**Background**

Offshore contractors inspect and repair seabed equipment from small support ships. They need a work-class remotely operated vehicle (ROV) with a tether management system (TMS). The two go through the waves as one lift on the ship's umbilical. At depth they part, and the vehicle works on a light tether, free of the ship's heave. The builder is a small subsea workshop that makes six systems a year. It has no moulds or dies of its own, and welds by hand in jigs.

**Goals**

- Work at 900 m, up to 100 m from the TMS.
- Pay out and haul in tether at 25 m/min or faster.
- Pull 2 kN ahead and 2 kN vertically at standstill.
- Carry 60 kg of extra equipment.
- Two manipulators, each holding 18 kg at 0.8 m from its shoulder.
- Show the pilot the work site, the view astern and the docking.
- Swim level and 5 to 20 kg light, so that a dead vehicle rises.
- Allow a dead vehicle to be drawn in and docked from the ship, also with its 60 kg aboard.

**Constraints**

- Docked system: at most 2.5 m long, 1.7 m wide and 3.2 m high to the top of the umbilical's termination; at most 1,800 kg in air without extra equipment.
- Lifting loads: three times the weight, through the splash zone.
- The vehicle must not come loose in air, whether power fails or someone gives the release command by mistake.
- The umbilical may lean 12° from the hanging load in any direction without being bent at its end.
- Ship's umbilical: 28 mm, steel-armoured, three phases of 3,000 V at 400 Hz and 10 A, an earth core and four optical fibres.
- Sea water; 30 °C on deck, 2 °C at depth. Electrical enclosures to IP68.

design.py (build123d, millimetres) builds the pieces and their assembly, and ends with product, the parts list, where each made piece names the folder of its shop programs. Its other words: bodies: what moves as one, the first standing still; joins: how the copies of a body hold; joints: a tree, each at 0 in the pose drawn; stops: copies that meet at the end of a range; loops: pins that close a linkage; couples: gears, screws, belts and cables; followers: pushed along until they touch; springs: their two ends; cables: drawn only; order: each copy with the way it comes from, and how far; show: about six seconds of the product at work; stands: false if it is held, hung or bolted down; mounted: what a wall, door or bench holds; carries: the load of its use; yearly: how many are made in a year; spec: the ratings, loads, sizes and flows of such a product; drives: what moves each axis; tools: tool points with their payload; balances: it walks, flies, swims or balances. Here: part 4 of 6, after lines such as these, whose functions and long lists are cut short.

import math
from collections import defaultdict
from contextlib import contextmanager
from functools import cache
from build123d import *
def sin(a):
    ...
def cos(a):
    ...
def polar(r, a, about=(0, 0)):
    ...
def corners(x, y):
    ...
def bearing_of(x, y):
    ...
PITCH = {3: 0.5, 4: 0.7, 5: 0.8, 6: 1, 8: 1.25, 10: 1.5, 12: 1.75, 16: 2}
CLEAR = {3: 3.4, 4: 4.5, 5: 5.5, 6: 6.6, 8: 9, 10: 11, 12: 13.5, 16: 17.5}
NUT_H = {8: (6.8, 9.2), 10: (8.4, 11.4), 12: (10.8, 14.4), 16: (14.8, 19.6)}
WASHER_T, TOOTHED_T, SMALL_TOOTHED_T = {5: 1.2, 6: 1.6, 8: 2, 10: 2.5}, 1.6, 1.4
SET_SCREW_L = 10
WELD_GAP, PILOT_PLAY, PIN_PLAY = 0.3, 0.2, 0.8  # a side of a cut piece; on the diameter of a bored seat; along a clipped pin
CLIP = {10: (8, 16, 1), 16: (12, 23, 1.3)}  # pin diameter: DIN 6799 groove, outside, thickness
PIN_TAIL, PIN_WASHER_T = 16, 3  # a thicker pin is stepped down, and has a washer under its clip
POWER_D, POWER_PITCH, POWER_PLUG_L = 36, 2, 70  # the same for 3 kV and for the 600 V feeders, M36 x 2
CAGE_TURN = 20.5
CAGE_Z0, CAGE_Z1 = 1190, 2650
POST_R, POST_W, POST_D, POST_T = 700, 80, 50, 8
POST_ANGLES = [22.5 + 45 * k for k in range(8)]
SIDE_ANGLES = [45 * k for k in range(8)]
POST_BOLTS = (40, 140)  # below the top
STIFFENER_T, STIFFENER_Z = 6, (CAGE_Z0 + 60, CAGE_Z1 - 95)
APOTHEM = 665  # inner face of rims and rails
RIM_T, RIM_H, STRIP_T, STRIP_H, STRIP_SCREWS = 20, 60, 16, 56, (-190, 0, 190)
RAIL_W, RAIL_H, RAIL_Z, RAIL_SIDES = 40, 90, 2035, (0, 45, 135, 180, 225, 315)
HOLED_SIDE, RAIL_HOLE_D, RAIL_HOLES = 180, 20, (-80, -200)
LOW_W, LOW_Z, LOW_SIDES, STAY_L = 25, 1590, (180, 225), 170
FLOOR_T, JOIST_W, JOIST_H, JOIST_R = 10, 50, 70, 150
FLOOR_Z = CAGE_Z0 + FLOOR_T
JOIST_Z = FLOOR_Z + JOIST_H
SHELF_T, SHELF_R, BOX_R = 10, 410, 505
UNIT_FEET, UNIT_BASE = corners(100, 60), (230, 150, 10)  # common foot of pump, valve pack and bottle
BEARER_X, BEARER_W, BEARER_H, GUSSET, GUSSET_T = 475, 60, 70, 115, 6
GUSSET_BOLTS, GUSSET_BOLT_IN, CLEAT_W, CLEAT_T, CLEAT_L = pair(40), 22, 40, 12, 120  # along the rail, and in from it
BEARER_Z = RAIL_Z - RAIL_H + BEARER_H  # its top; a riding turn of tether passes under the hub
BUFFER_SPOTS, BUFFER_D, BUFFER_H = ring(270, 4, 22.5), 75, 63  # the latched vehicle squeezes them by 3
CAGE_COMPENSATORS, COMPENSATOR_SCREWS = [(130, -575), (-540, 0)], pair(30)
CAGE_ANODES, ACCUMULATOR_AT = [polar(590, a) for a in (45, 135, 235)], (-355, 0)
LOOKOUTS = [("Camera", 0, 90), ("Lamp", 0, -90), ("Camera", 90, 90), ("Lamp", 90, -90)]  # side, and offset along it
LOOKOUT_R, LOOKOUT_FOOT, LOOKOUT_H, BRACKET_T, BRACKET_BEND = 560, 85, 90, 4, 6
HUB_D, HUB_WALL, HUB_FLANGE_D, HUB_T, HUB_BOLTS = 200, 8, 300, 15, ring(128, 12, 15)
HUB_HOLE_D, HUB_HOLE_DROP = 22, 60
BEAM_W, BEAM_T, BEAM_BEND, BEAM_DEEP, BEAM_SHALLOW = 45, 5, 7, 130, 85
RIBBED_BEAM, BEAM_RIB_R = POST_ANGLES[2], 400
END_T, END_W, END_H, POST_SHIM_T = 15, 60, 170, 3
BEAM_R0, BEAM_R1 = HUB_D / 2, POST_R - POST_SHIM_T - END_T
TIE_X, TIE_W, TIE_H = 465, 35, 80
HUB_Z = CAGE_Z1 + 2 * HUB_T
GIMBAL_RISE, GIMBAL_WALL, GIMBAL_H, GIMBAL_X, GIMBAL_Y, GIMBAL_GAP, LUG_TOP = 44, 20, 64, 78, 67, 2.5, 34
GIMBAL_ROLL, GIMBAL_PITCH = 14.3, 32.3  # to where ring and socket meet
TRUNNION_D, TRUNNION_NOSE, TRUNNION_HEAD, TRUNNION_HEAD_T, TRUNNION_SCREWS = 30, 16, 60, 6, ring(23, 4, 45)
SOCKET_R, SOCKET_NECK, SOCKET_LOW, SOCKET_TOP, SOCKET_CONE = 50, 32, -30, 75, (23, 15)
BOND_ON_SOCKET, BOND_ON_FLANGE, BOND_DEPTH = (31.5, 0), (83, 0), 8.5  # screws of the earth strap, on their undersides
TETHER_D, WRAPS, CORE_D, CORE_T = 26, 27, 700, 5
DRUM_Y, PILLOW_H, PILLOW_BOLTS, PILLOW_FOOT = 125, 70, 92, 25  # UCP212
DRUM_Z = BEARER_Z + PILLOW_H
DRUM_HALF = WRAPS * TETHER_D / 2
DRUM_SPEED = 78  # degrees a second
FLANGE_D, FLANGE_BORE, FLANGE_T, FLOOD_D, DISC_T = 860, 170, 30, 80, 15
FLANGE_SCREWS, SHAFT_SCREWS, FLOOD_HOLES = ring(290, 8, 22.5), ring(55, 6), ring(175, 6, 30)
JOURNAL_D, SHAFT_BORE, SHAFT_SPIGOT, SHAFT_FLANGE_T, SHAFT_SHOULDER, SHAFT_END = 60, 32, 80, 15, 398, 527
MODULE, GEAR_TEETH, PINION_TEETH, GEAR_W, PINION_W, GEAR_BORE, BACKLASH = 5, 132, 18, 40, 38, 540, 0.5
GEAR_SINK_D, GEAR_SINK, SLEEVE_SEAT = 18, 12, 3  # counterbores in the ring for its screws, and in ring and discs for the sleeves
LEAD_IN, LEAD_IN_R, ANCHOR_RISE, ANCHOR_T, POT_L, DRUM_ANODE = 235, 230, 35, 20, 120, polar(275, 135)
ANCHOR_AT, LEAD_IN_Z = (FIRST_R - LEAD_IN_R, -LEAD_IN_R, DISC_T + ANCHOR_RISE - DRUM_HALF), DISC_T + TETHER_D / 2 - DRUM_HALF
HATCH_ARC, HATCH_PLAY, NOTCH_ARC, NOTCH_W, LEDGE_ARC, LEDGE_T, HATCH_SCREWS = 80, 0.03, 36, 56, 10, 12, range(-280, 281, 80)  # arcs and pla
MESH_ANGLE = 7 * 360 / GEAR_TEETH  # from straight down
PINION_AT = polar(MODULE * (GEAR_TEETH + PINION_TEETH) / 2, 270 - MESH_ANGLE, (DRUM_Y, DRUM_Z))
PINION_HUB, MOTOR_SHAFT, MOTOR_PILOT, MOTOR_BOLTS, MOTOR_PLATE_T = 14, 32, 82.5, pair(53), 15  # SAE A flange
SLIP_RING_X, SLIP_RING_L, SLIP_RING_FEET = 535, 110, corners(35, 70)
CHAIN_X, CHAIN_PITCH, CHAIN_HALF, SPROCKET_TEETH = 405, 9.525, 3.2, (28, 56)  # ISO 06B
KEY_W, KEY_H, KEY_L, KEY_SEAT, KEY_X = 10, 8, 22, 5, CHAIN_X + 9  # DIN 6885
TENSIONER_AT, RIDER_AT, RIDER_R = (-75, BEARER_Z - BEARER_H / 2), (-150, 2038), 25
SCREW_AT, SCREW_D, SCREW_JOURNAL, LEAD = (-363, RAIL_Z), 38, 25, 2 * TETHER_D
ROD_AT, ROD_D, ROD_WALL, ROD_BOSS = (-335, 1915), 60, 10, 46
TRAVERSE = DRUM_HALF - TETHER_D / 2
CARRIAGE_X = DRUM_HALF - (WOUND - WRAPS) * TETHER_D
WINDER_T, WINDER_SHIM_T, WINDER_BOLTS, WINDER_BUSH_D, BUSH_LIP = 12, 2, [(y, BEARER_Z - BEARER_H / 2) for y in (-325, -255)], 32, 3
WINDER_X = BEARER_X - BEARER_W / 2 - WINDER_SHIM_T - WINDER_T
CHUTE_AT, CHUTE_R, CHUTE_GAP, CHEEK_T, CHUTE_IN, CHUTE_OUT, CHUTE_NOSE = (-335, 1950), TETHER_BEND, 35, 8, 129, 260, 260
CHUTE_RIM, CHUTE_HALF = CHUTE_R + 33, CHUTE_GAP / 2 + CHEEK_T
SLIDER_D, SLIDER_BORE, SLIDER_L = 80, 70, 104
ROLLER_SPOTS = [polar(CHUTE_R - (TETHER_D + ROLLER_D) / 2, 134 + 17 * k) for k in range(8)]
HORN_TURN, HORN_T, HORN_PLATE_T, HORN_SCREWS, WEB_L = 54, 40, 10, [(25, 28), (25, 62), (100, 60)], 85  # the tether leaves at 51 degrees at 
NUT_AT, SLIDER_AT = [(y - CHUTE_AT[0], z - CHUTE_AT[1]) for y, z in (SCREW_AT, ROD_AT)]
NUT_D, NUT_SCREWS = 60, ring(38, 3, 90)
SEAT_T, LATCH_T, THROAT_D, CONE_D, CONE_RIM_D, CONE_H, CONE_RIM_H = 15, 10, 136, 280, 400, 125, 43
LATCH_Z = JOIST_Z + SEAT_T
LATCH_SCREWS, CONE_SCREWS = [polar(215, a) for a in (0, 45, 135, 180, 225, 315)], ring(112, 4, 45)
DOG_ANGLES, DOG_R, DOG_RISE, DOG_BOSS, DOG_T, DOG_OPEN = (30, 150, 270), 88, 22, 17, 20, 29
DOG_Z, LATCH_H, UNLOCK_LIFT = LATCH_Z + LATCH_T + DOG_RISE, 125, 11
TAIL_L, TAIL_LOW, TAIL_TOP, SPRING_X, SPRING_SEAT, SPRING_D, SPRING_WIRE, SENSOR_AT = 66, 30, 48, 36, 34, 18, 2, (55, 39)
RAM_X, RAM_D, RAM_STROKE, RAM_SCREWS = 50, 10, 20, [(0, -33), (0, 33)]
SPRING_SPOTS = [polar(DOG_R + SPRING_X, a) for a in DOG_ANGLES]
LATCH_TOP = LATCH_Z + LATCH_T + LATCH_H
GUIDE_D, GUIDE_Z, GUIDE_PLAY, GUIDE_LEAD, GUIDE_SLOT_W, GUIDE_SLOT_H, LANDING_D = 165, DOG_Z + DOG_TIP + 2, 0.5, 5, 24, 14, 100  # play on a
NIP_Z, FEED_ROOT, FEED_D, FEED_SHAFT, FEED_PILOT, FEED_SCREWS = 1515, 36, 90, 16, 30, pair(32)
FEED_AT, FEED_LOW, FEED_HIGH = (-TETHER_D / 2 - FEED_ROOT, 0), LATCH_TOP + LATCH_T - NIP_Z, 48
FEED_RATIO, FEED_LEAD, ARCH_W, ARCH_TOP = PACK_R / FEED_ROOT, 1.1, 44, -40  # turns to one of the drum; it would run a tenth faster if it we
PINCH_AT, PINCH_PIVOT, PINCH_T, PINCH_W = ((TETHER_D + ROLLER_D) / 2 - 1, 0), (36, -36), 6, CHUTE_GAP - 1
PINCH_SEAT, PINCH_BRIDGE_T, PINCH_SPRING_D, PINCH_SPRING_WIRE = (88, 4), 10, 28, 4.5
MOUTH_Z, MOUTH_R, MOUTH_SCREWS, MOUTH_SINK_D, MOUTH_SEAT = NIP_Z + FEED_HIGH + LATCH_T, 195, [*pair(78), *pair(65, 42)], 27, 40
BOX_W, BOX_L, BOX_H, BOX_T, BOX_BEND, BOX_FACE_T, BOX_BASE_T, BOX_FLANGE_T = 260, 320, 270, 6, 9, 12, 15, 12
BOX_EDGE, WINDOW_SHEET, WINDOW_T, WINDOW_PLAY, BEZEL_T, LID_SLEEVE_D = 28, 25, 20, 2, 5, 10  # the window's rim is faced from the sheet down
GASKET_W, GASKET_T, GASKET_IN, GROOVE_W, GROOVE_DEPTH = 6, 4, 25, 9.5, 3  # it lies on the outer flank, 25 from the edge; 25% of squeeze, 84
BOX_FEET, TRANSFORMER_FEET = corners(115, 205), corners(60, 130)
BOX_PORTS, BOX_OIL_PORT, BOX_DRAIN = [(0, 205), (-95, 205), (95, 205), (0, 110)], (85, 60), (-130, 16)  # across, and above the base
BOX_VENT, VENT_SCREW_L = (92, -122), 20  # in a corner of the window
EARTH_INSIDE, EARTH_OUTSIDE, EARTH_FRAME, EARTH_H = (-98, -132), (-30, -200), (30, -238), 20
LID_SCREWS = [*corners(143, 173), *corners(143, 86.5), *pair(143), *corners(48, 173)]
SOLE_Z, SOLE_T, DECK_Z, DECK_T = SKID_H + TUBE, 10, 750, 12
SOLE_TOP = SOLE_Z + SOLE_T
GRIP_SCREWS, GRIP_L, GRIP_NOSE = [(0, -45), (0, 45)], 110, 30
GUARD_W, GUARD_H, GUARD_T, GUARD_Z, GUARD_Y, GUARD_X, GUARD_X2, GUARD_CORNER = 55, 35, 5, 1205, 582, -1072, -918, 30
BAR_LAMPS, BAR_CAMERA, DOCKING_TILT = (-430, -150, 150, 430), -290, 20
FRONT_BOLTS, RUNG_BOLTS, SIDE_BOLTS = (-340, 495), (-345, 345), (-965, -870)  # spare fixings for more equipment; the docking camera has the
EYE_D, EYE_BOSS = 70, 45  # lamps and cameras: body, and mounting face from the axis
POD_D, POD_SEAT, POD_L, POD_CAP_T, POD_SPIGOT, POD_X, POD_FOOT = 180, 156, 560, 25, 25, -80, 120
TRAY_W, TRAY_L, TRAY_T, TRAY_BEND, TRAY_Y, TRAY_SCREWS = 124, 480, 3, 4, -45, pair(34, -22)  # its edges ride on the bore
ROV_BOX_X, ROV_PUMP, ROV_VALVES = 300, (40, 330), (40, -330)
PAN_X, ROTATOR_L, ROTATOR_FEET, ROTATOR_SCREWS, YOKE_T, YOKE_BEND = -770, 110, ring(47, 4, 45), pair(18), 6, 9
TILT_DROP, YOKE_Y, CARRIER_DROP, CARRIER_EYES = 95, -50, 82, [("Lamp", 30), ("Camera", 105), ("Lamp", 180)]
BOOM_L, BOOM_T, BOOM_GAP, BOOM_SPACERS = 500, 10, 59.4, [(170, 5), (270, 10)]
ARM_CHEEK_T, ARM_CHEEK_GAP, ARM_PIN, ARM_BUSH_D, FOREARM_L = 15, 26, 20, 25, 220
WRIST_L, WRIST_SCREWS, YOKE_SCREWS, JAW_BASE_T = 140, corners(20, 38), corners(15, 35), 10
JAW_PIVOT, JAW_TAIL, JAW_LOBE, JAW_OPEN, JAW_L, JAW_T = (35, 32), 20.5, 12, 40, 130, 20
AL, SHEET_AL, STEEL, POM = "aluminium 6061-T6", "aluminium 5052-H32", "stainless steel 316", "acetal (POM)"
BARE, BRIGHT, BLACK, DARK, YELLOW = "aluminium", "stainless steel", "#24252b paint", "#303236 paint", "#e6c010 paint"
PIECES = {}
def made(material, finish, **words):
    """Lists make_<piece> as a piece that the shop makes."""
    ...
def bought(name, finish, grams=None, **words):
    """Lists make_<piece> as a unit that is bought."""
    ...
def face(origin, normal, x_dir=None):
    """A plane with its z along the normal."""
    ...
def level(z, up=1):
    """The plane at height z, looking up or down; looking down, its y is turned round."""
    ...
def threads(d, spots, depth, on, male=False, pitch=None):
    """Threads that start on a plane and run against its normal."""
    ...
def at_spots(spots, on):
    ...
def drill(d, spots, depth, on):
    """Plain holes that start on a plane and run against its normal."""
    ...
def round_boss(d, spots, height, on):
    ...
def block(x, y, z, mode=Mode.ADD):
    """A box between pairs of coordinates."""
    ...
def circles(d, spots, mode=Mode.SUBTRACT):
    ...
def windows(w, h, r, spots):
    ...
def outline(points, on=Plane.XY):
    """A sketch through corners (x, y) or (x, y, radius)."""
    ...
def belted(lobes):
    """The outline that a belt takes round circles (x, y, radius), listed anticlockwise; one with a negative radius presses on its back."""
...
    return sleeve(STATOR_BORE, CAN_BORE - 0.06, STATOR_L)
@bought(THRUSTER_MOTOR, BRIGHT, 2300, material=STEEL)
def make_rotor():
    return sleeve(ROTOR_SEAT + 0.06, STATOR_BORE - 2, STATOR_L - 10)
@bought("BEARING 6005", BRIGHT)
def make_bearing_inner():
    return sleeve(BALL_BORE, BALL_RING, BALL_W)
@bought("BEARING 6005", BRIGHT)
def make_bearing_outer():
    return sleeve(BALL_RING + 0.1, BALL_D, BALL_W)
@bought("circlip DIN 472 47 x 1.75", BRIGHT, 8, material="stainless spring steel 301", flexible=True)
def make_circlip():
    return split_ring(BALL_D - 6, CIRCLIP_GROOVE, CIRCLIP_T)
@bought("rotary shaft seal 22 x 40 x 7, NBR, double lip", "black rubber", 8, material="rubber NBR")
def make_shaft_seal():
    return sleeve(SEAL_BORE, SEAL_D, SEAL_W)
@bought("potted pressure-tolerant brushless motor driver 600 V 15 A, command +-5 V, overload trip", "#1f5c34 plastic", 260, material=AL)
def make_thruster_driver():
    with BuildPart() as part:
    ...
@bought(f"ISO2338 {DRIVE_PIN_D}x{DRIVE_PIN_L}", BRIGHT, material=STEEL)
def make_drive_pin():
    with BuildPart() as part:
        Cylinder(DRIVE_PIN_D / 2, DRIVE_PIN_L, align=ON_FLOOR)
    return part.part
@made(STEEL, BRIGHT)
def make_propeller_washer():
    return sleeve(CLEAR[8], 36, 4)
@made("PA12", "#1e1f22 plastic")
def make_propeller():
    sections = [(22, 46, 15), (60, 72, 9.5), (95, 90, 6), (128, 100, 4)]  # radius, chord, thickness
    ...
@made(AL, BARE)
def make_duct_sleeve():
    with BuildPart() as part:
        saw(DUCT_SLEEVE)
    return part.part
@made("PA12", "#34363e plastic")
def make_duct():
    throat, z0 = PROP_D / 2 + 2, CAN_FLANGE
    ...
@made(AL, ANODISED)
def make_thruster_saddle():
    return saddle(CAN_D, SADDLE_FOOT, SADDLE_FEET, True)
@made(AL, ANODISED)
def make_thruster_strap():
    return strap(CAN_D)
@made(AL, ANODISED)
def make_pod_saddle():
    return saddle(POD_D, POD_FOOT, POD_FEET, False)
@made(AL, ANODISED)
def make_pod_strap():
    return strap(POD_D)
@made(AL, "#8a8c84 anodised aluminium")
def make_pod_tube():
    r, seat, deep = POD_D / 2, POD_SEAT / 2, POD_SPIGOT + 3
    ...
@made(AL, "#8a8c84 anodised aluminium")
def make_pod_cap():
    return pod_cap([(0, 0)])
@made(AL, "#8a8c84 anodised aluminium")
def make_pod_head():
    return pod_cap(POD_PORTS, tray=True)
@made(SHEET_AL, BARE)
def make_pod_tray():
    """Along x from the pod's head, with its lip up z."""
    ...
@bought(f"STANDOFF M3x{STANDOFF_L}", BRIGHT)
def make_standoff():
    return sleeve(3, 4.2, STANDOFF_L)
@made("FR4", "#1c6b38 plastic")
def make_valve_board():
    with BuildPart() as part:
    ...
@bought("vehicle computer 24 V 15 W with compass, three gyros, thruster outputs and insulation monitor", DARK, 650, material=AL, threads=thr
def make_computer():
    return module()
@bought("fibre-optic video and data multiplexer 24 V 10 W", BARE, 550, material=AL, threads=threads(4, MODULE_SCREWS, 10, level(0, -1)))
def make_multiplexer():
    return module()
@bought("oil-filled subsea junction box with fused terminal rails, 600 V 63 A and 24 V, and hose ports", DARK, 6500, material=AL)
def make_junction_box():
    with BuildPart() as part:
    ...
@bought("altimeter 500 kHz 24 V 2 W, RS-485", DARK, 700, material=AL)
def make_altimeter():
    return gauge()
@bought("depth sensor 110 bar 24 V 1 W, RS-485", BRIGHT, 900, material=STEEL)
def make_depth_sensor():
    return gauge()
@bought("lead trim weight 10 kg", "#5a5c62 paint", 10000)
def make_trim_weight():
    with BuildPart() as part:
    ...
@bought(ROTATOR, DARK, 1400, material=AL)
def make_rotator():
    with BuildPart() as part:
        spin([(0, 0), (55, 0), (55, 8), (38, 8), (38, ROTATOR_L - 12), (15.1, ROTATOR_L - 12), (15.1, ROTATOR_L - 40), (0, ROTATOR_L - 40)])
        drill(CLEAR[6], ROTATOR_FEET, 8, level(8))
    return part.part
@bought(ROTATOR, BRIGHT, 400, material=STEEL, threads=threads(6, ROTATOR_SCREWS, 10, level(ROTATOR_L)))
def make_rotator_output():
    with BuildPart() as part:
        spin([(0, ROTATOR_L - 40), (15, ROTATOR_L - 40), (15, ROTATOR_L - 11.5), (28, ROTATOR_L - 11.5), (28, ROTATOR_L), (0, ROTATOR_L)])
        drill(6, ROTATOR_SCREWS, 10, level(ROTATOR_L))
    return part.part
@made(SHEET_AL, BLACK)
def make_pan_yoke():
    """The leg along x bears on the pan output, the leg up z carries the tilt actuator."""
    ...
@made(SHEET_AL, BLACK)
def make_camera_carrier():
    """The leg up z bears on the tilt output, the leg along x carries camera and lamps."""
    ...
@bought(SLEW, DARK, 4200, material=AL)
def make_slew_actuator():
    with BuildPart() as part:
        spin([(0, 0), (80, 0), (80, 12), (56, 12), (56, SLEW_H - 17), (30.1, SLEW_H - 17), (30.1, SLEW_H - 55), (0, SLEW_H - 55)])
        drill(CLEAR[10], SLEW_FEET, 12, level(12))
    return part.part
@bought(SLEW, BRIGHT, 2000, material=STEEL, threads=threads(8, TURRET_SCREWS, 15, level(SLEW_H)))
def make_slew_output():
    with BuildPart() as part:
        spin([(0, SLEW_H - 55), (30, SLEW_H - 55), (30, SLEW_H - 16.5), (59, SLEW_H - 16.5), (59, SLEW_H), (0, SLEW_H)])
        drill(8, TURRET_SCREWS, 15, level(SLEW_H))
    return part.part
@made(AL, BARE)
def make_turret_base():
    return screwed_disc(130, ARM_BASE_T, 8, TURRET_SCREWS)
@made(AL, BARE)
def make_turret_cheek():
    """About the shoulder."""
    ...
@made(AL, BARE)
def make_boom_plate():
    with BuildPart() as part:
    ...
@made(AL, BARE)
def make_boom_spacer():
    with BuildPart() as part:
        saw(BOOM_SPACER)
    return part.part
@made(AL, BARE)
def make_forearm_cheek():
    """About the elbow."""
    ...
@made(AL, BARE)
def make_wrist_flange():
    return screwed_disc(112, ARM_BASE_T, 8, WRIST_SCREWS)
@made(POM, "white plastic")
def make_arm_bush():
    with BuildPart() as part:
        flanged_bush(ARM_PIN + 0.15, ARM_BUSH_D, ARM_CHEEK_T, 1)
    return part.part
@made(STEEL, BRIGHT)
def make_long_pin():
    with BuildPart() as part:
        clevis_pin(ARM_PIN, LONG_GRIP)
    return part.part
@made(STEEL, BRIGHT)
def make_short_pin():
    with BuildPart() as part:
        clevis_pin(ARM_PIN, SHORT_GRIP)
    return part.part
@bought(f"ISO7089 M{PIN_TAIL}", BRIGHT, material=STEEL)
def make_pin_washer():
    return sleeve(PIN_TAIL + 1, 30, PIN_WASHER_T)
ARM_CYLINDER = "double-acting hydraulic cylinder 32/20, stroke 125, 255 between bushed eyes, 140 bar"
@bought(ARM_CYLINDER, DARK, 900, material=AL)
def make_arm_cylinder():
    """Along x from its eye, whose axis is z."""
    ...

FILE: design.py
@bought(ARM_CYLINDER, BRIGHT, 750, material=STEEL)
def make_arm_rod():
    with BuildPart() as part:
        Cylinder(18, BOOM_GAP - 1)
        round_boss(20, [(0, 0)], 191, face((-191, 0, 0), (1, 0, 0)))
        Hole(ARM_PIN / 2 + 0.02)
    return part.part


WRIST = "hydraulic wrist unit 140 bar: endless rotary motor 80 N m with swivel and jaw cylinder 4 kN, stroke 14"


@bought(WRIST, DARK, 2600, material=AL, threads=threads(8, WRIST_SCREWS, 16, level(0, -1)))
def make_wrist_motor():
    with BuildPart() as part:
        spin([(0, 0), (52, 0), (52, 90), (46, 100), (25.1, 100), (25.1, 60), (0, 60)])
        drill(8, WRIST_SCREWS, 16, level(0, -1))
    return part.part


@bought(WRIST, BRIGHT, 1500, material=STEEL, threads=threads(6, YOKE_SCREWS, 14, level(WRIST_L)))
def make_wrist_spindle():
    with BuildPart() as part:
        spin([(0, 60), (25, 60), (25, 100.5), (45, 100.5), (45, WRIST_L), (8.05, WRIST_L), (8.05, WRIST_L - 50), (0, WRIST_L - 50)])
        drill(6, YOKE_SCREWS, 14, level(WRIST_L))
    return part.part


LOBE_AT = polar(JAW_TAIL, -90 - JAW_OPEN / 2)  # from a finger's pivot, jaw shut
LOBE_Z = WRIST_L + JAW_BASE_T + JAW_PIVOT[0] + LOBE_AT[0]


@bought(WRIST, BRIGHT, 220, material=STEEL)
def make_jaw_ram():
    with BuildPart() as part:
        round_boss(16, [(0, 0)], LOBE_Z - WRIST_L + 40, level(WRIST_L - 50))
        block((-15, 15), (-9, 9), (LOBE_Z - 12, LOBE_Z + 12))
        for side in (-1, 1):
            block((side * 4, side * 16), (-10, 10), (LOBE_Z - JAW_LOBE / 2 - 0.1, LOBE_Z + JAW_LOBE / 2 + 0.1), Mode.SUBTRACT)
    return part.part


@made(AL, BARE)
def make_jaw_base():
    with BuildPart() as part:
        with BuildSketch():
            Circle(48)
            windows(34, 20, 1, [(0, 0)])
        extrude(amount=JAW_BASE_T)
        drill(CLEAR[6], YOKE_SCREWS, JAW_BASE_T, level(JAW_BASE_T))
    return part.part


@made(AL, BARE)
def make_jaw_cheek():
    x, y = JAW_PIVOT
    with BuildPart() as part:
        extrude(outline([(0, -36), (x - 10, -y - 15, 10), (x + 15, -y - 15, 13), (x + 15, y + 15, 13), (x - 10, y + 15, 10), (0, 36)]), amount=ARM_CHEEK_T)
        drill(10, [(x, -y), (x, y)], ARM_CHEEK_T, level(ARM_CHEEK_T))
    return part.part


@made(STEEL, BRIGHT)
def make_finger():
    """About its pivot: x forward, y outward."""
    tip = 0.2 - JAW_PIVOT[1]
    with BuildPart() as part:
        with BuildSketch():
            Circle(13)
            add(outline([(0, 11), (60, 22, 30), (108, 4, 30), (JAW_L, tip + 6, 3), (JAW_L, tip), (JAW_L - 20, tip), (92, -10, 12), (55, -3, 12), (0, -11)]))
            add(belted([(0, 0, 5.5), (*LOBE_AT, 3.5)]))
            circles(JAW_LOBE - 0.3, [LOBE_AT], Mode.ADD)
        extrude(amount=JAW_T / 2, both=True)
        Hole(5.05)
    return part.part


# ======================================================================== where the copies go, in the order in which they are fitted

# Nuts have nylon inserts; earth screws go in with contact paste, the lids' screws with grease, and all others with medium thread-locking compound.
UP, DOWN = (0, 0, 1), (0, 0, -1)
PLUS_X, MINUS_X, PLUS_Y, MINUS_Y = (1, 0, 0), (-1, 0, 0), (0, 1, 0), (0, -1, 0)
HERE, OVER = Location(), Rot(180, 0, 0)
ALONG_X = face((0, 0, 0), PLUS_X).location  # z along x, x along y, y up
UPRIGHT = face((0, 0, 0), MINUS_Y).location  # x along x, y up
STANDING = Rot(0, -90, 0)  # x up
PLACES, BODIES = defaultdict(list), defaultdict(list)
JOINS, JOINTS, STOPS, LOOPS, COUPLES, FOLLOWERS, SPRINGS, DRIVES, TOOLS, ORDER = ([] for _ in range(10))
BENCHES = [ORDER]
FASTENERS = {"Screw": "ISO4762", "Bolt": "ISO4017", "Sunk screw": "ISO10642"}


def join(how, copies, others):
    as_list = lambda names: [names] if isinstance(names, str) else names
    JOINS.extend([a, b, how] for a in as_list(copies) for b in as_list(others))

class Link:
    """A frame on one body. Places, points and ways are given in it."""

    def __init__(self, body, frame=HERE):
        self.body, self.frame = body, frame

    def at(self, place, body=None):
        return Link(body or self.body, self.frame * place)

    def point(self, *xyz):
        return [round(v, 3) for v in (self.frame * Pos(*xyz)).position]

    def way(self, xyz):
        return [round(v, 6) for v in ((self.frame * Pos(*xyz)).position - self.frame.position).normalized()]

    def copy(self, piece, place=HERE):
        PLACES[piece].append(self.frame * place)
        BODIES[self.body].append(f"{piece}-{len(PLACES[piece])}")
        return BODIES[self.body][-1]

    def step(self, names, way=UP, travel=100, path=None, in_place=None):
        if in_place:
            how = {"in_place": in_place}
        elif path:
            how = {"path": [[round(v * Vector(move).length, 3) for v in self.way(move)] for move in path]}
        else:
            how = {"from": self.way(way), "travel": travel}
        BENCHES[-1].append({"put": names, **how})

    def put(self, piece, places=HERE, way=UP, travel=100, path=None, in_place=None, **joins):
        """Fits one copy, or a list of copies in one step, and joins them: weld=, glue=, press=, clamp=, snap=."""
        names = [self.copy(piece, place) for place in (places if isinstance(places, list) else [places])]
        self.step(names, way, travel, path, in_place)
        for how, others in joins.items():
            join(how, names, others)
        return names if isinstance(places, list) else names[0]

    def screws(self, d, length, spots, on, kind="Screw", travel=None, path=None):
        """Screws whose heads bear on a plane."""
        piece = f"{kind} M{d}x{length}"
        PIECES[piece] = {"bought": f"{FASTENERS[kind]} M{d}x{length}", "finish": BRIGHT, "material": STEEL}
        return self.put(piece, at_spots(spots, on), tuple(on.z_dir), travel or length + 5, path)

    def screws_with_washers(self, d, length, spots, on, travel=None):
        PIECES[f"Washer M{d}"] = {"bought": f"large stainless washer M{d}, ISO 7093", "finish": BRIGHT, "material": STEEL}
        self.put(f"Washer M{d}", at_spots(spots, on), tuple(on.z_dir), travel or 60)
        self.screws(d, length, spots, on.offset(WASHER_T[d]), travel=travel)

    def nuts(self, d, spots, on, travel=30, path=None):
        PIECES[f"Nut M{d}"] = {"bought": f"ISO7040 M{d}", "finish": BRIGHT, "material": STEEL}
        return self.put(f"Nut M{d}", at_spots(spots, on), tuple(on.z_dir), travel, path)

    def nuts_behind(self, d, spots, on, grip, travel=30, path_at=lambda spot: None):
        for spot in spots:
            self.nuts(d, [(0, 0)], face(on.from_local_coords((*spot, -grip)), tuple(-on.z_dir), tuple(on.x_dir)), travel, path_at(spot))

    def bolted(self, d, length, spots, on, grip, kind="Screw", **way_in):
        self.screws(d, length, spots, on, kind)
        self.nuts_behind(d, spots, on, grip, **way_in)

    def pin(self, piece, d, grip, spot=(0, 0), clip_from=0, path=None):
        """A clevis pin along z through a grip that is centred on z = 0, with its clip."""
        name = self.put(piece, Pos(*spot, grip / 2), UP, grip + 10, path)
        tail, z = min(d, PIN_TAIL), -grip / 2 - PIN_PLAY - PIN_WASHER_T * (d > PIN_TAIL)
        if d > tail:
            self.put("Pin washer", Pos(*spot, z), DOWN, 80)
        PIECES[f"Clip {tail}"] = {"bought": f"DIN6799 {CLIP[tail][0]}", "finish": BRIGHT, "material": STEEL}
        self.put(f"Clip {tail}", Pos(*spot, z - 0.03 - CLIP[tail][2]) * Rot(0, 0, clip_from + 180), (*polar(1, clip_from), 0), 2.5 * d, snap=name)
        return name

    def set_screw(self, r, z, travel=25):
        """From +x, its tip on a shaft or key of radius r."""
        self.put("Set screw", rim(r + SET_SCREW_L, z).location, PLUS_X, travel)

    def tie_rods(self, d, length, spots, on, way=UP):
        """Threaded rods that stand two threads out of their upper nuts."""
        piece = f"Rod M{d}x{length}"
        PIECES[piece] = {"bought": f"ROD M{d}x{length}", "finish": BRIGHT, "material": STEEL}
        self.put(piece, at_spots(spots, on.offset(NUT_H[d][1] + 2 * PITCH[d])), way, length + 10)
        self.nuts(d, spots, on)

    def o_ring(self, seat, z, way, groove):
        piece = f"O ring {seat - 6}"
        PIECES[piece] = {"bought": f"ORING {seat - 6}x3", "finish": "black rubber", "material": "rubber NBR"}
        return self.put(piece, Pos(0, 0, z), way, 30, snap=groove)

    def joint(self, name, kind, moves, spot=(0, 0, 0), axis=UP, **words):
        JOINTS.append({"name": name, "type": kind, "on": self.body, "moves": moves, "at": self.point(*spot), "axis": self.way(axis), **words})

    @contextmanager
    def aside(self, name, way=UP, travel=100, path=None):
        """What is fitted inside is built on the bench, and then comes in as one."""
        BENCHES.append([])
        yield
        steps = BENCHES.pop()
        BENCHES[-1].append({"group": name, "steps": steps})
        self.step([f"@{name}"], way, travel, path)


def drive(joint, by, rated, peak, speed, brake=False):
    DRIVES.append({"joint": joint, "by": by, "rated": rated, "peak": peak, "speed": speed, "brake": brake})


def radial(angle, r, z):
    """x outward."""
    return Rot(0, 0, angle) * Pos(r, 0, z)


def sideways(angle, r, z):
    """y outward."""
    return Rot(0, 0, angle - 90) * Pos(0, r, z)


def fit_unit(link, piece, path=None):
    name = link.put(piece, HERE, UP, 60, path)
    link.screws(8, 20, UNIT_FEET, level(UNIT_BASE[2]))
    return name


def weld_earth_bosses(link, spots, z, plate):
    link.put("Earth boss", [Pos(*spot, z + EARTH_H / 2) * STANDING for spot in spots], weld=plate)


def fit_earth_screws(link, spots, z):
    link.put("Toothed washer", [Pos(*spot, z + EARTH_H) for spot in spots], UP, BOX_H + 50)
    link.screws(8, 20, spots, level(z + EARTH_H + TOOTHED_T), travel=BOX_H + 50)


def fit_box(box, name, transformer_piece, path=None):
    """An oil-filled transformer box with its window; the connectors look toward -x."""
    top, front = BOX_BASE_T + BOX_H + BOX_FLANGE_T, face((-BOX_W / 2, 0, BOX_BASE_T), MINUS_X, MINUS_Y)
    with box.aside(name, UP, 60, path):
        base = box.put("Box base")
        weld_earth_bosses(box, [EARTH_INSIDE, EARTH_OUTSIDE], BOX_BASE_T, base)
        wall = box.put("Box wall", Pos(0, 0, BOX_BASE_T), weld=base)
        plate = box.put("Box face", front.offset(-BOX_FACE_T).location, MINUS_X, weld=[base, wall])
        box.put("Box flange", Pos(0, 0, BOX_BASE_T + BOX_H), weld=[wall, plate])
        box.put(transformer_piece, Pos(0, 0, BOX_BASE_T), UP, 320)
        box.screws(6, 12, TRANSFORMER_FEET, level(BOX_BASE_T + 6))
        fit_earth_screws(box, [EARTH_INSIDE, EARTH_OUTSIDE], BOX_BASE_T)
        box.put("Power connector", at_spots(BOX_PORTS[:3], front), MINUS_X, 30)
        box.put("Connector", at_spots(BOX_PORTS[3:], front), MINUS_X, 30)
        box.put("Hose stud", at_spots([BOX_OIL_PORT], front), MINUS_X, 30)
        box.put("Bleed plug", at_spots([BOX_DRAIN], front), MINUS_X, 40)
        box.put("Box gasket", Pos(0, 0, top - GROOVE_DEPTH))
        box.put("Box window", Pos(0, 0, top))
        box.put("Lid sleeve", [Pos(*spot, top) for spot in LID_SCREWS], UP, 30)
        box.put("Box bezel", Pos(0, 0, top + WINDOW_T))
        box.screws(6, 35, LID_SCREWS, level(top + WINDOW_T + BEZEL_T))
        box.put("Vent screw", Pos(*BOX_VENT, top + WINDOW_SHEET), UP, 30)
    box.screws(8, 25, BOX_FEET, level(BOX_BASE_T), travel=BOX_H + 70)
    fit_earth_screws(box, [EARTH_FRAME], 0)


def fit_vessel(link, piece, spot, z, plate_t, path=None):
    link.put(piece, Pos(*spot, z), UP, 60, path)
    link.screws(8, 25, [(x, -y) for x, y in moved(COMPENSATOR_SCREWS, spot)], level(z - plate_t, -1))


def fit_anodes(link, spots, z):
    for spot in spots:
        way_out = [(0, 0, 90), (*polar(500, bearing_of(*spot)), 0)] if link is cage else None
        link.put("Anode", Pos(*spot, z), UP, 60, way_out)
        link.screws(10, 20, [spot], level(z + 10), travel=60, path=way_out)


cage = Link("cage", Rot(0, 0, CAGE_TURN))
cage_box = cage.at(radial(315, BOX_R, JOIST_Z + SHELF_T))
cage_pump, cage_bottle, cage_valves = [cage.at(sideways(a, SHELF_R, JOIST_Z + SHELF_T)) for a in (45, 135, 225)]
lookouts = [cage.at(Pos(*lookout_spot(side, along, EYE_BOSS), FLOOR_Z) * Rot(0, 0, side + 180)) for _, side, along in LOOKOUTS]
LOOKOUT_EYE = face((0, 0, LOOKOUT_H), PLUS_X, DOWN)
dogs = [cage.at(radial(a, DOG_R, DOG_Z) * UPRIGHT) for a in DOG_ANGLES]
drum_frame = cage.at(Pos(0, DRUM_Y, DRUM_Z) * Rot(0, 90, 0))  # z along the axis, x down
drum = drum_frame.at(HERE, "drum")
drum_motor = cage.at(Pos(BEARER_W / 2 - BEARER_X, *PINION_AT) * ALONG_X)
carriage = cage.at(Pos(CARRIAGE_X, *CHUTE_AT) * ALONG_X, "carriage")
horns = carriage.at(Plane((*off_chute(0, 0), 0), x_dir=(*polar(1, CHUTE_OUT + 90), 0), z_dir=(*polar(1, CHUTE_OUT), 0)).location)
nip = cage.at(Pos(0, 0, NIP_Z) * ALONG_X)
feed_motor = nip.at(Pos(*FEED_AT, CHUTE_HALF) * Rot(0, 180, 0))
lead_in = drum.at(Rot(0, 0, LEAD_IN))  # x toward where the tether meets the first layer
anchor = lead_in.at(face(ANCHOR_AT, MINUS_X, MINUS_Y).location)
near_post = cage.at(Rot(0, 0, POST_ANGLES[5]))
gimbal = cage.at(Pos(0, 0, HUB_Z + GIMBAL_RISE), "gimbal")
socket = gimbal.at(HERE, "socket")
bonds = [socket.at(Pos(*BOND_ON_SOCKET, SOCKET_LOW) * OVER), cage.at(Pos(*BOND_ON_FLANGE, HUB_Z - HUB_T) * OVER)]


def weld_cage():
    """TIG fillet welds, in a jig."""
    floor = cage.put("Cage floor", Pos(0, 0, CAGE_Z0))
    joists = cage.put("Floor joist", [radial(a, (JOIST_R + POST_R) / 2, FLOOR_Z + JOIST_H / 2) for a in POST_ANGLES], weld=floor)
    cage.put("Latch seat", Pos(0, 0, JOIST_Z), weld=joists)
    between = lambda pieces, a: [pieces[a // 45 - 1], pieces[a // 45]]
    shelf = cage.put("Box shelf", radial(315, BOX_R, JOIST_Z), weld=between(joists, 315))
    weld_earth_bosses(cage_box, [EARTH_FRAME], 0, shelf)
    for a in (45, 135, 225):
        cage.put("Unit shelf", sideways(a, SHELF_R, JOIST_Z), weld=between(joists, a))
    posts, rims, rails = [], {}, {}
    for a, joist in zip(POST_ANGLES, joists):
        corner = cage.at(radial(a, POST_R, 0))
        posts.append(corner.put("Corner post", face((0, 0, (CAGE_Z0 + CAGE_Z1) / 2), PLUS_X, UP).location, PLUS_X, weld=[floor, joist]))
        corner.put("Post stiffener", [Pos(POST_T, 0, z) for z in STIFFENER_Z], PLUS_X, 60, weld=posts[-1])
    for a in SIDE_ANGLES:
        side, ends = cage.at(sideways(a, APOTHEM, 0)), between(posts, a)
        rims[a] = side.put("Rim bar", Pos(0, RIM_T / 2, CAGE_Z0 + RIM_H / 2), PLUS_Y, weld=[*ends, floor])
        side.put("Rim bar", Pos(0, RIM_T / 2, CAGE_Z1 - RIM_H / 2), PLUS_Y, weld=ends)
        if a in RAIL_SIDES:
            rails[a] = side.put("Holed rail" if a == HOLED_SIDE else "Middle rail", Pos(0, RAIL_W / 2, RAIL_Z - RAIL_H / 2), PLUS_Y, weld=ends)
        if a in LOW_SIDES:
            low = side.put("Low rail", Pos(0, LOW_W / 2, LOW_Z - LOW_W / 2), PLUS_Y, weld=ends)
        if a == LOW_SIDES[-1]:
            side.put("Rail upright", Pos(0, LOW_W / 2 - 2.5, CAGE_Z0 + RIM_H + RAIL_UPRIGHT["length"] / 2) * Rot(0, 0, -90) * STANDING, PLUS_Y, weld=[low, rims[a]])
            side.put("Rail stay", Pos(0, -STAY_L / 2, LOW_Z - LOW_W / 2) * Rot(0, 0, 90), UP, weld=low)
    bearers = {}
    for a, piece in ((0, "Right bearer"), (180, "Left bearer")):
        bearers[a] = cage.put(piece, sideways(a, BEARER_X, BEARER_Z - BEARER_H / 2), weld=[rails[(a - 45) % 360], rails[a + 45]])
        cage.put("Long sleeve", [Pos(cos(a) * BEARER_X, DRUM_Y + y, BEARER_Z - BEARER_H / 2) * STANDING for y in (-PILLOW_BOLTS, PILLOW_BOLTS)], weld=bearers[a])
        cage.put("Short sleeve", [Pos(cos(a) * BEARER_X, *spot) for spot in BEARER_BOLTS[round(cos(a))]], (-cos(a), 0, 0), weld=bearers[a])
        for hand in (-1, 1):
            x = BEARER_X + BEARER_W / 2
            place = Rot(0, 0, a) * Pos(x, hand * (APOTHEM * math.sqrt(2) - x - GUSSET), BEARER_Z - GUSSET_T) * Rot(0, 0, 0 if hand > 0 else -90)
            corner, rail = cage.at(place), rails[(a + 45 * hand) % 360]
            corner.put("Gusset cleat", sideways(45, GUSSET_REACH - CLEAT_W / 2, -CLEAT_T / 2), weld=rail)
            corner.put("Bearer gusset", weld=[bearers[a], rail])
            corner.screws(10, 20, GUSSET_SPOTS, level(GUSSET_T), "Bolt")
    drum_motor.put("Motor plate", weld=bearers[180])
    cage.put("Slip ring shelf", Pos(SLIP_RING_X + SLIP_RING_L / 2, DRUM_Y, BEARER_Z - SHELF_T), weld=[bearers[0], rails[0]])


def fit_feed():
    lever, feed = nip.at(HERE, "pinch arm"), feed_motor.at(HERE, "feed wheel")
    cage.screws(10, 10, [(0, PINCH_SEAT[0])], level(LATCH_TOP + LATCH_T))  # its head seats the spring
    spring = nip.put("Pinch spring", face((PINCH_SEAT[0], FEED_LOW, 0), PLUS_Y).location, path=[(0, 11, 0), (100, 0, 0)])
    with nip.aside("pinch arm", path=[(0, 11, 0), (-280, 0, 0)]):
        bridge = lever.put("Pinch bridge", face((*PINCH_SEAT, 0), PLUS_Y).location)
        arms = lever.put("Pinch arm", [Pos(0, 0, z) for z in (-PINCH_W / 2, PINCH_W / 2 - PINCH_T)], PLUS_Y, weld=bridge)
        lever.screws(10, 10, [(0, 0)], face((*PINCH_SEAT, 0), MINUS_Y))
        lever.at(Pos(*PINCH_AT), "pinch roller").put("Pinch roller", HERE, MINUS_X, 50)
        lever.put("Pinch pin", Pos(*PINCH_AT, -PINCH_PIN_L / 2), UP, 40, press=arms)
    nip.pin("Small pin", 10, 2 * CHUTE_HALF, PINCH_PIVOT, 45)
    nip.joint(lever.body, "hinge", lever.body, (*PINCH_PIVOT, 0), DOWN, range=[0, 5], holds_by="load")  # it rides on the tether
    lever.joint("pinch roller", "hinge", "pinch roller", (*PINCH_AT, 0))
    SPRINGS.append({"copy": spring, "from": ["cage", nip.point(PINCH_SEAT[0], FEED_LOW)], "to": [lever.body, nip.point(*PINCH_SEAT)]})
    feed.put("Feed wheel", Pos(0, 0, CHUTE_HALF), PLUS_X, 200)
    case, shaft = feed_motor.copy("Feed motor"), feed.copy("Feed motor shaft")
    feed_motor.step([case, shaft], DOWN, 60)
    feed_motor.screws(6, 16, FEED_SCREWS, level(-8, -1))
    feed.set_screw(FEED_KEY[1] - 0.3, CHUTE_HALF, 150)
    feed_motor.joint("feed", "hinge", feed.body)
    # 8 cm3 at its reliefs' 32 bar, on 1.2 l/min. The tether sets its speed, as it is held back to it or dragged by it, so the two aren't geared.
    drive("feed", [case, shaft], 3.5, 4, round(FEED_LEAD * FEED_RATIO * DRUM_SPEED, -1))


def fit_latch():
    cage.put("Docking cone", Pos(0, 0, JOIST_Z - CONE_H), DOWN)
    cage.screws(8, 35, CONE_SCREWS, level(LATCH_Z), "Sunk screw")
    with cage.aside("latch", UP, 1400):
        base = cage.put("Latch base", Pos(0, 0, LATCH_Z))
        cheeks = [name for dog in dogs for name in dog.put("Latch cheek", [Pos(0, 0, z) for z in (-DOG_GRIP / 2, DOG_GRIP / 2 - LATCH_T)], PLUS_Y, weld=base)]
        cage.screws(8, 10, SPRING_SPOTS, level(LATCH_Z + LATCH_T))  # their heads seat the springs
        guide = cage.put("Latch guide", radial(DOG_ANGLES[0], 0, GUIDE_Z), weld=cheeks)
        top = cage.put("Latch top", Pos(0, 0, LATCH_TOP), weld=[*cheeks, guide])
        stands = nip.put("Feed cheek", [Pos(0, 0, z) for z in (-CHUTE_HALF, CHUTE_GAP / 2)], PLUS_Y, weld=top)
        cage.put("Mouth plate", Pos(0, 0, MOUTH_Z - LATCH_T), weld=stands)
        for frame in dogs:
            frame.put("Dog spring", face((SPRING_X, -DOG_RISE, 0), PLUS_Y).location, path=[(0, 10, 0), (100, 0, 0)])
            frame.put("Dog sensor", Pos(*SENSOR_AT, DOG_GRIP / 2), UP, 20)
        fit_feed()
    cage.screws(12, 25, LATCH_SCREWS, level(LATCH_Z + LATCH_T))
    cage.put("Buffer", [Pos(*spot, CAGE_Z0) * OVER for spot in BUFFER_SPOTS], DOWN, 30)


def fit_vessels():
    lifted = (0, 0, 85)
    fit_vessel(cage, "Accumulator", ACCUMULATOR_AT, FLOOR_Z, FLOOR_T, [lifted, (-600, 0, 0)])
    fit_vessel(cage, "Compensator", CAGE_COMPENSATORS[0], FLOOR_Z, FLOOR_T, [lifted, (0, -400, 0)])
    fit_vessel(cage, "Compensator", CAGE_COMPENSATORS[1], FLOOR_Z, FLOOR_T, [lifted, (60, 330, 0), (-400, 400, 0)])


def fit_dogs():
    """They slide in over their springs, under the head of the docked vehicle."""
    for k, frame in enumerate(dogs, 1):
        dog, head = frame.at(HERE, f"dog {k}"), frame.at(face((RAM_X, LATCH_TOP + LATCH_T - DOG_Z, 0), PLUS_Y).location)
        lever = dog.put("Latch dog", path=[(18, 0, 0), (8, 4, 0), (135, 0, 0), (0, 1400, 0)])
        frame.pin("Dog pin", 16, DOG_GRIP, clip_from=90, path=[(0, 0, 50), (130, 0, 0), (0, 1400, 0)])
        barrel, ram = head.copy("Latch cylinder"), head.at(HERE, f"latch ram {k}").copy("Latch ram")
        head.step([barrel, ram], UP, 90)
        head.screws(6, 20, RAM_SCREWS, level(10))
        head.joint(f"latch {k}", "slide", f"latch ram {k}", axis=DOWN, range=[0, RAM_STROKE], after=HAULED_UP)
        frame.joint(dog.body, "hinge", dog.body, axis=DOWN, range=[0, DOG_OPEN + 2])
        FOLLOWERS.append({"joint": dog.body, "between": [lever, ram], "toward": -1})
        SPRINGS.append({"copy": f"Dog spring-{k}", "from": ["cage", frame.point(SPRING_X, -DOG_RISE)], "to": [dog.body, frame.point(SPRING_X, SPRING_SEAT)]})
        drive(f"latch {k}", [barrel, ram], 800, 1100, 25)  # too weak by design to lift the vehicle in air
    cage.put("Bell mouth", Pos(0, 0, MOUTH_Z))
    cage.screws_with_washers(8, 50, MOUTH_SCREWS, level(MOUTH_Z + MOUTH_SEAT), 150)


def fit_cage_equipment():
    outward = [(0, 0, 5), (0, 600, 0)]
    fit_anodes(cage, CAGE_ANODES, FLOOR_Z)
    fit_box(cage_box, "cage box", "Cage transformer", [(0, 0, 5), (600, 0, 0)])
    fit_unit(cage_pump, "Power unit", outward)
    fit_unit(cage_bottle, "Telemetry bottle", outward)
    fit_unit(cage_valves, "Cage valve pack")
    for k, (lookout, (piece, _, _)) in enumerate(zip(lookouts, LOOKOUTS), 1):
        with lookout.aside(f"lookout {k}", path=[(-25, 0, 0), (0, 0, 100)]):
            lookout.put("Lookout bracket")
            lookout.put(piece, LOOKOUT_EYE.location, MINUS_X)
            lookout.screws(8, 16, [(0, 0)], LOOKOUT_EYE.offset(BRACKET_T))
        lookout.screws(8, 14, [(LOOKOUT_FOOT - EYE_BOSS, 0)], level(BRACKET_T), path=[(0, 0, 250), (-400, 0, 0)])


def bearer_bolt(side, spot):
    cage.screws(10, 75, [(0, 0)], face((side * (BEARER_X + BEARER_W / 2), *spot), (side, 0, 0)), "Bolt", path=[(side * 77, 0, 0), (0, 0, -150)])


def fit_level_wind():
    frame = cage.at(Pos(0, *CHUTE_AT) * ALONG_X)
    screw, rod = frame.at(Pos(*NUT_AT), "screw"), frame.at(Pos(*SLIDER_AT))
    with cage.aside("level wind", UP, 1000):
        first = carriage.put("Chute cheek", Pos(0, 0, -CHUTE_HALF))
        keeper_places = [(on_chute(CHUTE_NOSE - 60, 33), CHUTE_IN), (on_chute(70, 33), CHUTE_IN), *[(polar(CHUTE_RIM - 2, a), a) for a in (150, 190)]]
        keepers = carriage.put("Chute keeper", [Plane((*spot, 0), x_dir=(*polar(1, a + 90), 0), z_dir=(*polar(1, a), 0)).location for spot, a in keeper_places], weld=first)
        web = carriage.put("Chute web", Plane((*off_chute(30, HORN_BACK - WEB_L / 2), 0), x_dir=(*polar(1, CHUTE_OUT), 0), z_dir=(*polar(1, CHUTE_OUT + 90), 0)).location, weld=first)
        second = carriage.put("Chute cheek", Pos(0, 0, CHUTE_GAP / 2), weld=[*keepers, web])
        carriage.put("Carriage sleeve", Pos(*SLIDER_AT) * STANDING, UP, 120, weld=[first, second])
        horns.put("Horn plate", Pos(0, 0, HORN_BACK), PLUS_X, 130, weld=[first, second])
        horns.put("Chute horn", [turn * Pos(0, CHUTE_GAP / 2) for turn in (HERE, OVER)])
        horns.screws_with_washers(8, 50, HORN_SPOTS, level(HORN_T / 2))
        for k, spot in enumerate(ROLLER_SPOTS, 1):
            inward = [-0.3 * v for v in spot]
            carriage.at(Pos(*spot), f"roller {k}").put("Chute roller", path=[(*inward, 0), (-100 - 0.7 * spot[0], -0.7 * spot[1], 0), (30, 80, 0), (300, 60, 0)])
            carriage.pin("Small pin", 10, 2 * CHUTE_HALF, spot, bearing_of(*inward))
            carriage.joint(f"roller {k}", "hinge", f"roller {k}", (*spot, 0))
        slider = carriage.at(Pos(*SLIDER_AT, SLIDER_L / 2))
        bush = slider.put("Carriage bush", HERE, UP, 120)
        slider.put("Bush circlip", Pos(0, 0, BUSH_CLIP_Z), DOWN, 60, snap=bush)
        spindle, nut = screw.copy("Diamond screw"), carriage.copy("Diamond nut", Pos(*NUT_AT))
        frame.step([spindle, nut], UP, 260)
        carriage.screws(6, 18, moved(NUT_SCREWS, NUT_AT), level(CHUTE_HALF + 10))
        screw.put("Sprocket key", key_floor(SCREW_D, KEY_X).location, PLUS_Y, 20)
        big = screw.put("Screw sprocket", Pos(0, 0, CHAIN_X), UP, 60)
        screw.set_screw(SCREW_D / 2, CHAIN_X + SPROCKET_SCREW_Z)
        rod.put("Guide rod", Rot(0, 90, 0), UP, 260)
        for side in (-1, 1):
            with frame.aside(f"winder end {side}", (0, 0, side), 30):
                plate = frame.put("Winder plate", Pos(0, 0, WINDER_X if side > 0 else -WINDER_X - WINDER_T))
                frame.put("Winder bush", Pos(*NUT_AT) * level(side * WINDER_X, -side).location, (0, 0, -side), 30, press=plate)
            rod.at(Rot(0, 0, -90)).set_screw(ROD_D / 2, side * (WINDER_X + WINDER_T / 2))
    for side in (-1, 1):
        frame.put("Winder shim", Pos(0, 0, side * (WINDER_X + WINDER_T + WINDER_SHIM_T / 2) - WINDER_SHIM_T / 2), PLUS_Y, 120)
        for spot in WINDER_BOLTS:
            bearer_bolt(side, spot)
    frame.joint("screw", "hinge", "screw", (*NUT_AT, 0))
    rod.joint("level wind", "slide", "carriage", (0, 0, CARRIAGE_X), range=[-TRAVERSE - CARRIAGE_X, TRAVERSE - CARRIAGE_X])
    COUPLES.append({"follows": "level wind", "drive": "screw", "ratio": LEAD / 360, "between": [nut, spindle], "unit": True})  # the pawl turns back at each end
    return big


def fit_inner_end(ends):
    """The tether is potted in its grip on the bench. Through the hatch the grip is laid in the anchor and screwed tight, and its tail plugged into the junction."""
    out = LEAD_IN - HATCH_ARC / 2
    for end, side in zip(ends, (-1, 1)):
        inside, way_out = face((*DRUM_ANODE, -DISC_T), DOWN), [(0, 0, -250), (-DRUM_ANODE[0], -DRUM_ANODE[1], -80), (*polar(500, side * out), 0)]
        end.put("Anode", inside.location, path=way_out)  # they guard the drum's aluminium against the bronze ring
        end.screws(10, 20, [(0, 0)], inside.offset(10), path=way_out)
    grip = face(ANCHOR_AT, MINUS_X, UP).offset(ANCHOR_T)
    lead_in.put("Drum grip", grip.location, path=[(0, 0, 120), (60, 100, 0), (*polar(450, -HATCH_ARC / 2), 0)])
    anchor.screws(8, 30, [spot[::-1] for spot in GRIP_SCREWS], level(0, -1), travel=400)
    hatch = lead_in.at(Rot(0, 0, HATCH_PLAY - HATCH_ARC))
    hatch.put("Drum hatch", HERE, (*polar(1, HATCH_ARC / 2), 0), 250)
    for angle in HATCH_ROWS:
        hatch.screws(6, 16, [(z, 0) for z in HATCH_SCREWS], on_shell(CORE_D / 2, angle), "Sunk screw")


def fit_drum(big_sprocket):
    rotor = drum_motor.at(Rot(0, 0, 90 - MESH_ANGLE + 180 / PINION_TEETH), "pinion")
    case, shaft = drum_motor.copy("Drum motor"), rotor.copy("Drum motor shaft")
    drum_motor.step([case, shaft], DOWN, 300)
    drum_motor.screws(12, 30, MOTOR_BOLTS, level(-15, -1))
    pinion = rotor.put("Pinion", Pos(0, 0, PINION_Z), UP, 60)
    rotor.set_screw(PINION_KEY[1] - 0.3, PINION_Z - PINION_LOCK, 1000)
    with cage.aside("drum", path=[(0, *polar(25, 90 - MESH_ANGLE)), (0, 0, 350), (0, -40, 0), (0, 0, 750)]):
        ends = {side: drum.at(level(side * DRUM_HALF, side).location) for side in (-1, 1)}
        disc = ends[-1].put("Drum disc")
        anchor.put("Anchor plate", HERE, PLUS_Y, weld=disc)
        core = lead_in.put("Drum core", weld=disc)
        ledges = lead_in.put("Hatch ledge", [Rot(0, 0, -HATCH_ARC - LEDGE_ARC / 2), Rot(0, 0, LEDGE_ARC / 2) * OVER], weld=[core, disc])
        ends[1].put("Drum disc", weld=[core, *ledges])
        for side, end in ends.items():
            if side < 0:
                end.put("Stub shaft")
            else:
                with end.aside("live shaft", UP, POT_L + POWER_PLUG_L + 20):
                    end.put("Stub shaft")
                    end.put("Drum junction", SHAFT_INSIDE.location, DOWN, 30)
                    end.put("Power connector", SHAFT_INSIDE.offset(POT_L).location, DOWN, 30)
            end.screws(10, 30, SHAFT_SCREWS, level(SHAFT_FLANGE_T))
            end.put("Drum flange", HERE, UP, 200)
            piece, bar = ("Gear sleeve", GEAR_SLEEVE) if side < 0 else ("Flange sleeve", FLANGE_SLEEVE)
            end.put(piece, [Pos(*spot, bar["length"] / 2 - SLEEVE_SEAT) * STANDING for spot in FLANGE_SCREWS], UP, 40)
            if side < 0:
                gear = end.put("Gear ring", Pos(0, 0, FLANGE_T), UP, 200)
                end.screws(10, 75, FLANGE_SCREWS, level(FLANGE_T + GEAR_W - GEAR_SINK))
            else:
                end.screws_with_washers(10, 50, FLANGE_SCREWS, level(FLANGE_T))
                drum.put("Sprocket key", key_floor(JOURNAL_D, KEY_X).location, PLUS_Y, 20)
                small = drum.put("Drum sprocket", Pos(0, 0, CHAIN_X), UP, 150)
                drum.set_screw(JOURNAL_D / 2, CHAIN_X + SPROCKET_SCREW_Z)
            collar = drum.at(level(side * BEARER_X, -side).location * Rot(0, 0, 180))
            insert = collar.copy("Pillow insert")
            drum.step([drum_frame.copy("Pillow block", Pos(0, 0, side * BEARER_X)), insert], (0, 0, side), 100)
            collar.set_screw(JOURNAL_D / 2, COLLAR_Z)
        collar = drum.at(Pos(0, 0, SLIP_RING_X) * Rot(0, 0, 180))
        coupling = collar.copy("Slip ring rotor")
        drum.step([drum_frame.copy("Slip ring stator", Pos(0, 0, SLIP_RING_X)), coupling], UP, 40)
        collar.set_screw(JOURNAL_D / 2, COUPLING_Z)
        fit_inner_end(ends.values())
        coil = drum.put("Tether coil", in_place="wound")
    cage.bolted(16, 120, [(x, DRUM_Y + y) for x, y in corners(BEARER_X, PILLOW_BOLTS)], level(BEARER_Z + PILLOW_FOOT), PILLOW_FOOT + BEARER_H, "Bolt",
                path_at=lambda spot: [(0, 0, -60), (0.7 * spot[0], -60, 0)])
    cage.screws(8, 20, moved(SLIP_RING_FEET, (SLIP_RING_X + SLIP_RING_L / 2, DRUM_Y)), level(BEARER_Z + 10))
    cage.put("Chain tensioner", Pos(BEARER_X - BEARER_W / 2, *TENSIONER_AT) * ALONG_X, UP, 700)
    bearer_bolt(1, TENSIONER_AT)
    chain = cage.put("Chain", Pos(CHAIN_X, 0, 0) * ALONG_X, in_place="threaded")
    drum_frame.joint("drum", "hinge", "drum", after=UNLATCHED)
    drum_motor.joint("pinion", "hinge", "pinion")
    COUPLES.append({"follows": "pinion", "drive": "drum", "ratio": -GEAR_TEETH / PINION_TEETH, "between": [pinion, gear]})
    COUPLES.append({"follows": "screw", "drive": "drum", "between": [big_sprocket, small], "belt": chain})
    # 250 cm3 at 125 and 140 bar through 7.33:1, 82% efficient; 25 l/min gives 13 rpm, or 31 m/min. The proportional relief across the motor stands at
    # 21 bar (1.33 kN) while the vehicle flies, and at 55 bar (3.4 kN) for the last 2 m and for a dead vehicle. After rollers, horn, bell mouth and feed,
    # 1.8 kN of that reach the vehicle at a friction of 0.2, and 1.4 at 0.3; buffers and dogs ask 0.9.
    # At rest the brake holds the vehicle's full thrust of 4 kN, and slips at 4.8. The encoder stops payout with two wraps left.
    drive("drum", [case, shaft], 3000, 3400, DRUM_SPEED, True)
    return coil

def fit_trunnion(link):
    link.put("Trunnion", HERE, UP, 50)
    link.screws(6, 16, TRUNNION_SCREWS, level(TRUNNION_HEAD_T))


def fit_top():
    with cage.aside("spider", UP, 200):
        tube = cage.put("Hub tube", Pos(0, 0, CAGE_Z1 - BEAM_DEEP / 2) * STANDING)
        beams = []
        for k, a in enumerate(POST_ANGLES):
            spoke, hand = cage.at(radial(a, 0, CAGE_Z1)), 1 if k % 2 else -1
            beams.append(spoke.put("Left beam" if hand > 0 else "Right beam", Pos(0, hand * BEAM_W / 2, 0) * UPRIGHT, PLUS_X, weld=tube))
            spoke.put("Beam end plate", Pos(BEAM_R1, 0, 0) * ALONG_X, PLUS_X, weld=beams[-1])
            if a == RIBBED_BEAM:
                spoke.put("Beam rib", Pos(BEAM_RIB_R, -BEAM_W / 2, 0) * ALONG_X, PLUS_Y, BEAM_W, weld=beams[-1])
        for a in (0, 180):
            cage.put("Cross tie", sideways(a, TIE_X, CAGE_Z1 - 5 - TIE_H / 2), (*polar(1, a), 0), 60, weld=[beams[a // 45 - 1], beams[a // 45]])
        cage.put("Hub ring", Pos(0, 0, CAGE_Z1), weld=[tube, *beams])
        cage.put("Hub foot ring", Pos(0, 0, CAGE_Z1 - BEAM_DEEP - HUB_WALL), DOWN, weld=tube)
        with cage.aside("gimbal"):
            flange = cage.put("Hub flange", Pos(0, 0, HUB_Z - HUB_T))
            pivots = [cage.at(radial(a, GIMBAL_X + GIMBAL_GAP, HUB_Z + GIMBAL_RISE) * ALONG_X) for a in (0, 180)]
            for pivot in pivots:
                pivot.put("Gimbal lug", HERE, PLUS_Y, weld=flange)
            with cage.aside("termination"):
                body = socket.put("Umbilical socket")
                cable = socket.put("Umbilical", HERE, DOWN, 350, glue=body)
                socket.put("Umbilical boot", Pos(0, 0, SOCKET_TOP), UP, 250, clamp=cable)
                for on in SOCKET_FACES:
                    socket.put("Gimbal bush", on.location, tuple(on.z_dir), 30, press=body)
                middle = gimbal.put("Gimbal ring", HERE, DOWN)
                for on, end in zip(RING_FACES, RING_ENDS):
                    gimbal.put("Gimbal bush", end.location, tuple(end.z_dir), 30, press=middle)
                    fit_trunnion(gimbal.at(on.location))
            for pivot in pivots:
                fit_trunnion(pivot.at(Pos(0, 0, GIMBAL_WALL)))
            for bond in bonds:
                bond.put("Small toothed washer")
                bond.screws(6, 8, [(0, 0)], level(SMALL_TOOTHED_T), travel=100)
        cage.put("Hub washer", [Pos(*spot, HUB_Z) for spot in HUB_BOLTS])
        cage.screws(12, 30, HUB_BOLTS, level(HUB_Z + HUB_WASHER_T))
        cage.put("Grommet", face((0, -HUB_D / 2, CAGE_Z1 - HUB_HOLE_DROP), MINUS_Y).location, MINUS_Y, 60, snap=tube)
    for a in POST_ANGLES:
        corner = cage.at(radial(a, POST_R, CAGE_Z1))
        corner.put("Post shim", Pos(-POST_SHIM_T, 0, 0) * ALONG_X, UP, END_H + 10)
        corner.screws(12, 30, [(0, -down) for down in POST_BOLTS], face((POST_T, 0, 0), PLUS_X), "Bolt")
    near_post.put("Cable tie", [Pos(0, 0, z) for z in CORE_TIES], in_place="tied", tie="Corner post-6")
    cage.joint("gimbal roll", "hinge", "gimbal", (0, 0, HUB_Z + GIMBAL_RISE), PLUS_X, range=[-GIMBAL_ROLL, GIMBAL_ROLL], holds_by="load")
    gimbal.joint("gimbal pitch", "hinge", "socket", axis=PLUS_Y, range=[-GIMBAL_PITCH, GIMBAL_PITCH], holds_by="load")
    for joint, swing, between in (("gimbal roll", GIMBAL_ROLL, [middle, flange]), ("gimbal pitch", GIMBAL_PITCH, [body, middle])):
        STOPS.extend({"joint": joint, "at": at, "between": between} for at in (-swing, swing))
    for a in SIDE_ANGLES:
        side, heights = cage.at(sideways(a, APOTHEM + RIM_T, 0)), (CAGE_Z0 + RIM_H / 2, CAGE_Z1 - RIM_H / 2)
        side.put("Rubbing strip", [Pos(0, STRIP_T / 2, z) for z in heights], PLUS_Y, 40)
        side.screws(8, 35, [(x, -z) for x in STRIP_SCREWS for z in heights], face((0, STRIP_T, 0), PLUS_Y), "Sunk screw")
    return cable


rov = Link("vehicle")
rov_box = rov.at(Pos(ROV_BOX_X, 0, SOLE_TOP))
rov_pump, rov_valves = rov.at(Pos(*ROV_PUMP, SOLE_TOP)), rov.at(Pos(*ROV_VALVES, SOLE_TOP))
pod = rov.at(Pos(POD_X, 0, SOLE_TOP + POD_FOOT) * ALONG_X)
tray = pod.at(face((0, TRAY_Y, -POD_SPIGOT), PLUS_Y, DOWN).location)
pan_base = rov.at(Pos(PAN_X, 0, DECK_Z) * OVER)
yoke = rov.at(face((PAN_X, YOKE_Y, DECK_Z - ROTATOR_L), DOWN, PLUS_Y).location, "pan")
tilt_base = yoke.at(face((YOKE_T, 0, TILT_DROP), PLUS_X).location)
carrier = rov.at(face((PAN_X, YOKE_Y + 2 * YOKE_T + ROTATOR_L, DECK_Z - ROTATOR_L - TILT_DROP - CARRIER_DROP), UP, MINUS_Y).location, "tilt")
docking_view = rov.at(Pos(GUARD_X2, RUNG_BOLTS[0] + LOOKOUT_FOOT - EYE_BOSS, GUARD_Z + GUARD_T) * Rot(0, 0, -90))  # y aft
DOCKING_EYE = face((0, 0, LOOKOUT_H), PLUS_X, (0, cos(DOCKING_TILT), sin(DOCKING_TILT)))  # held by its side: order this camera with its insert turned a quarter, so that its 60 degrees lie level
ARM_LINKS = {}
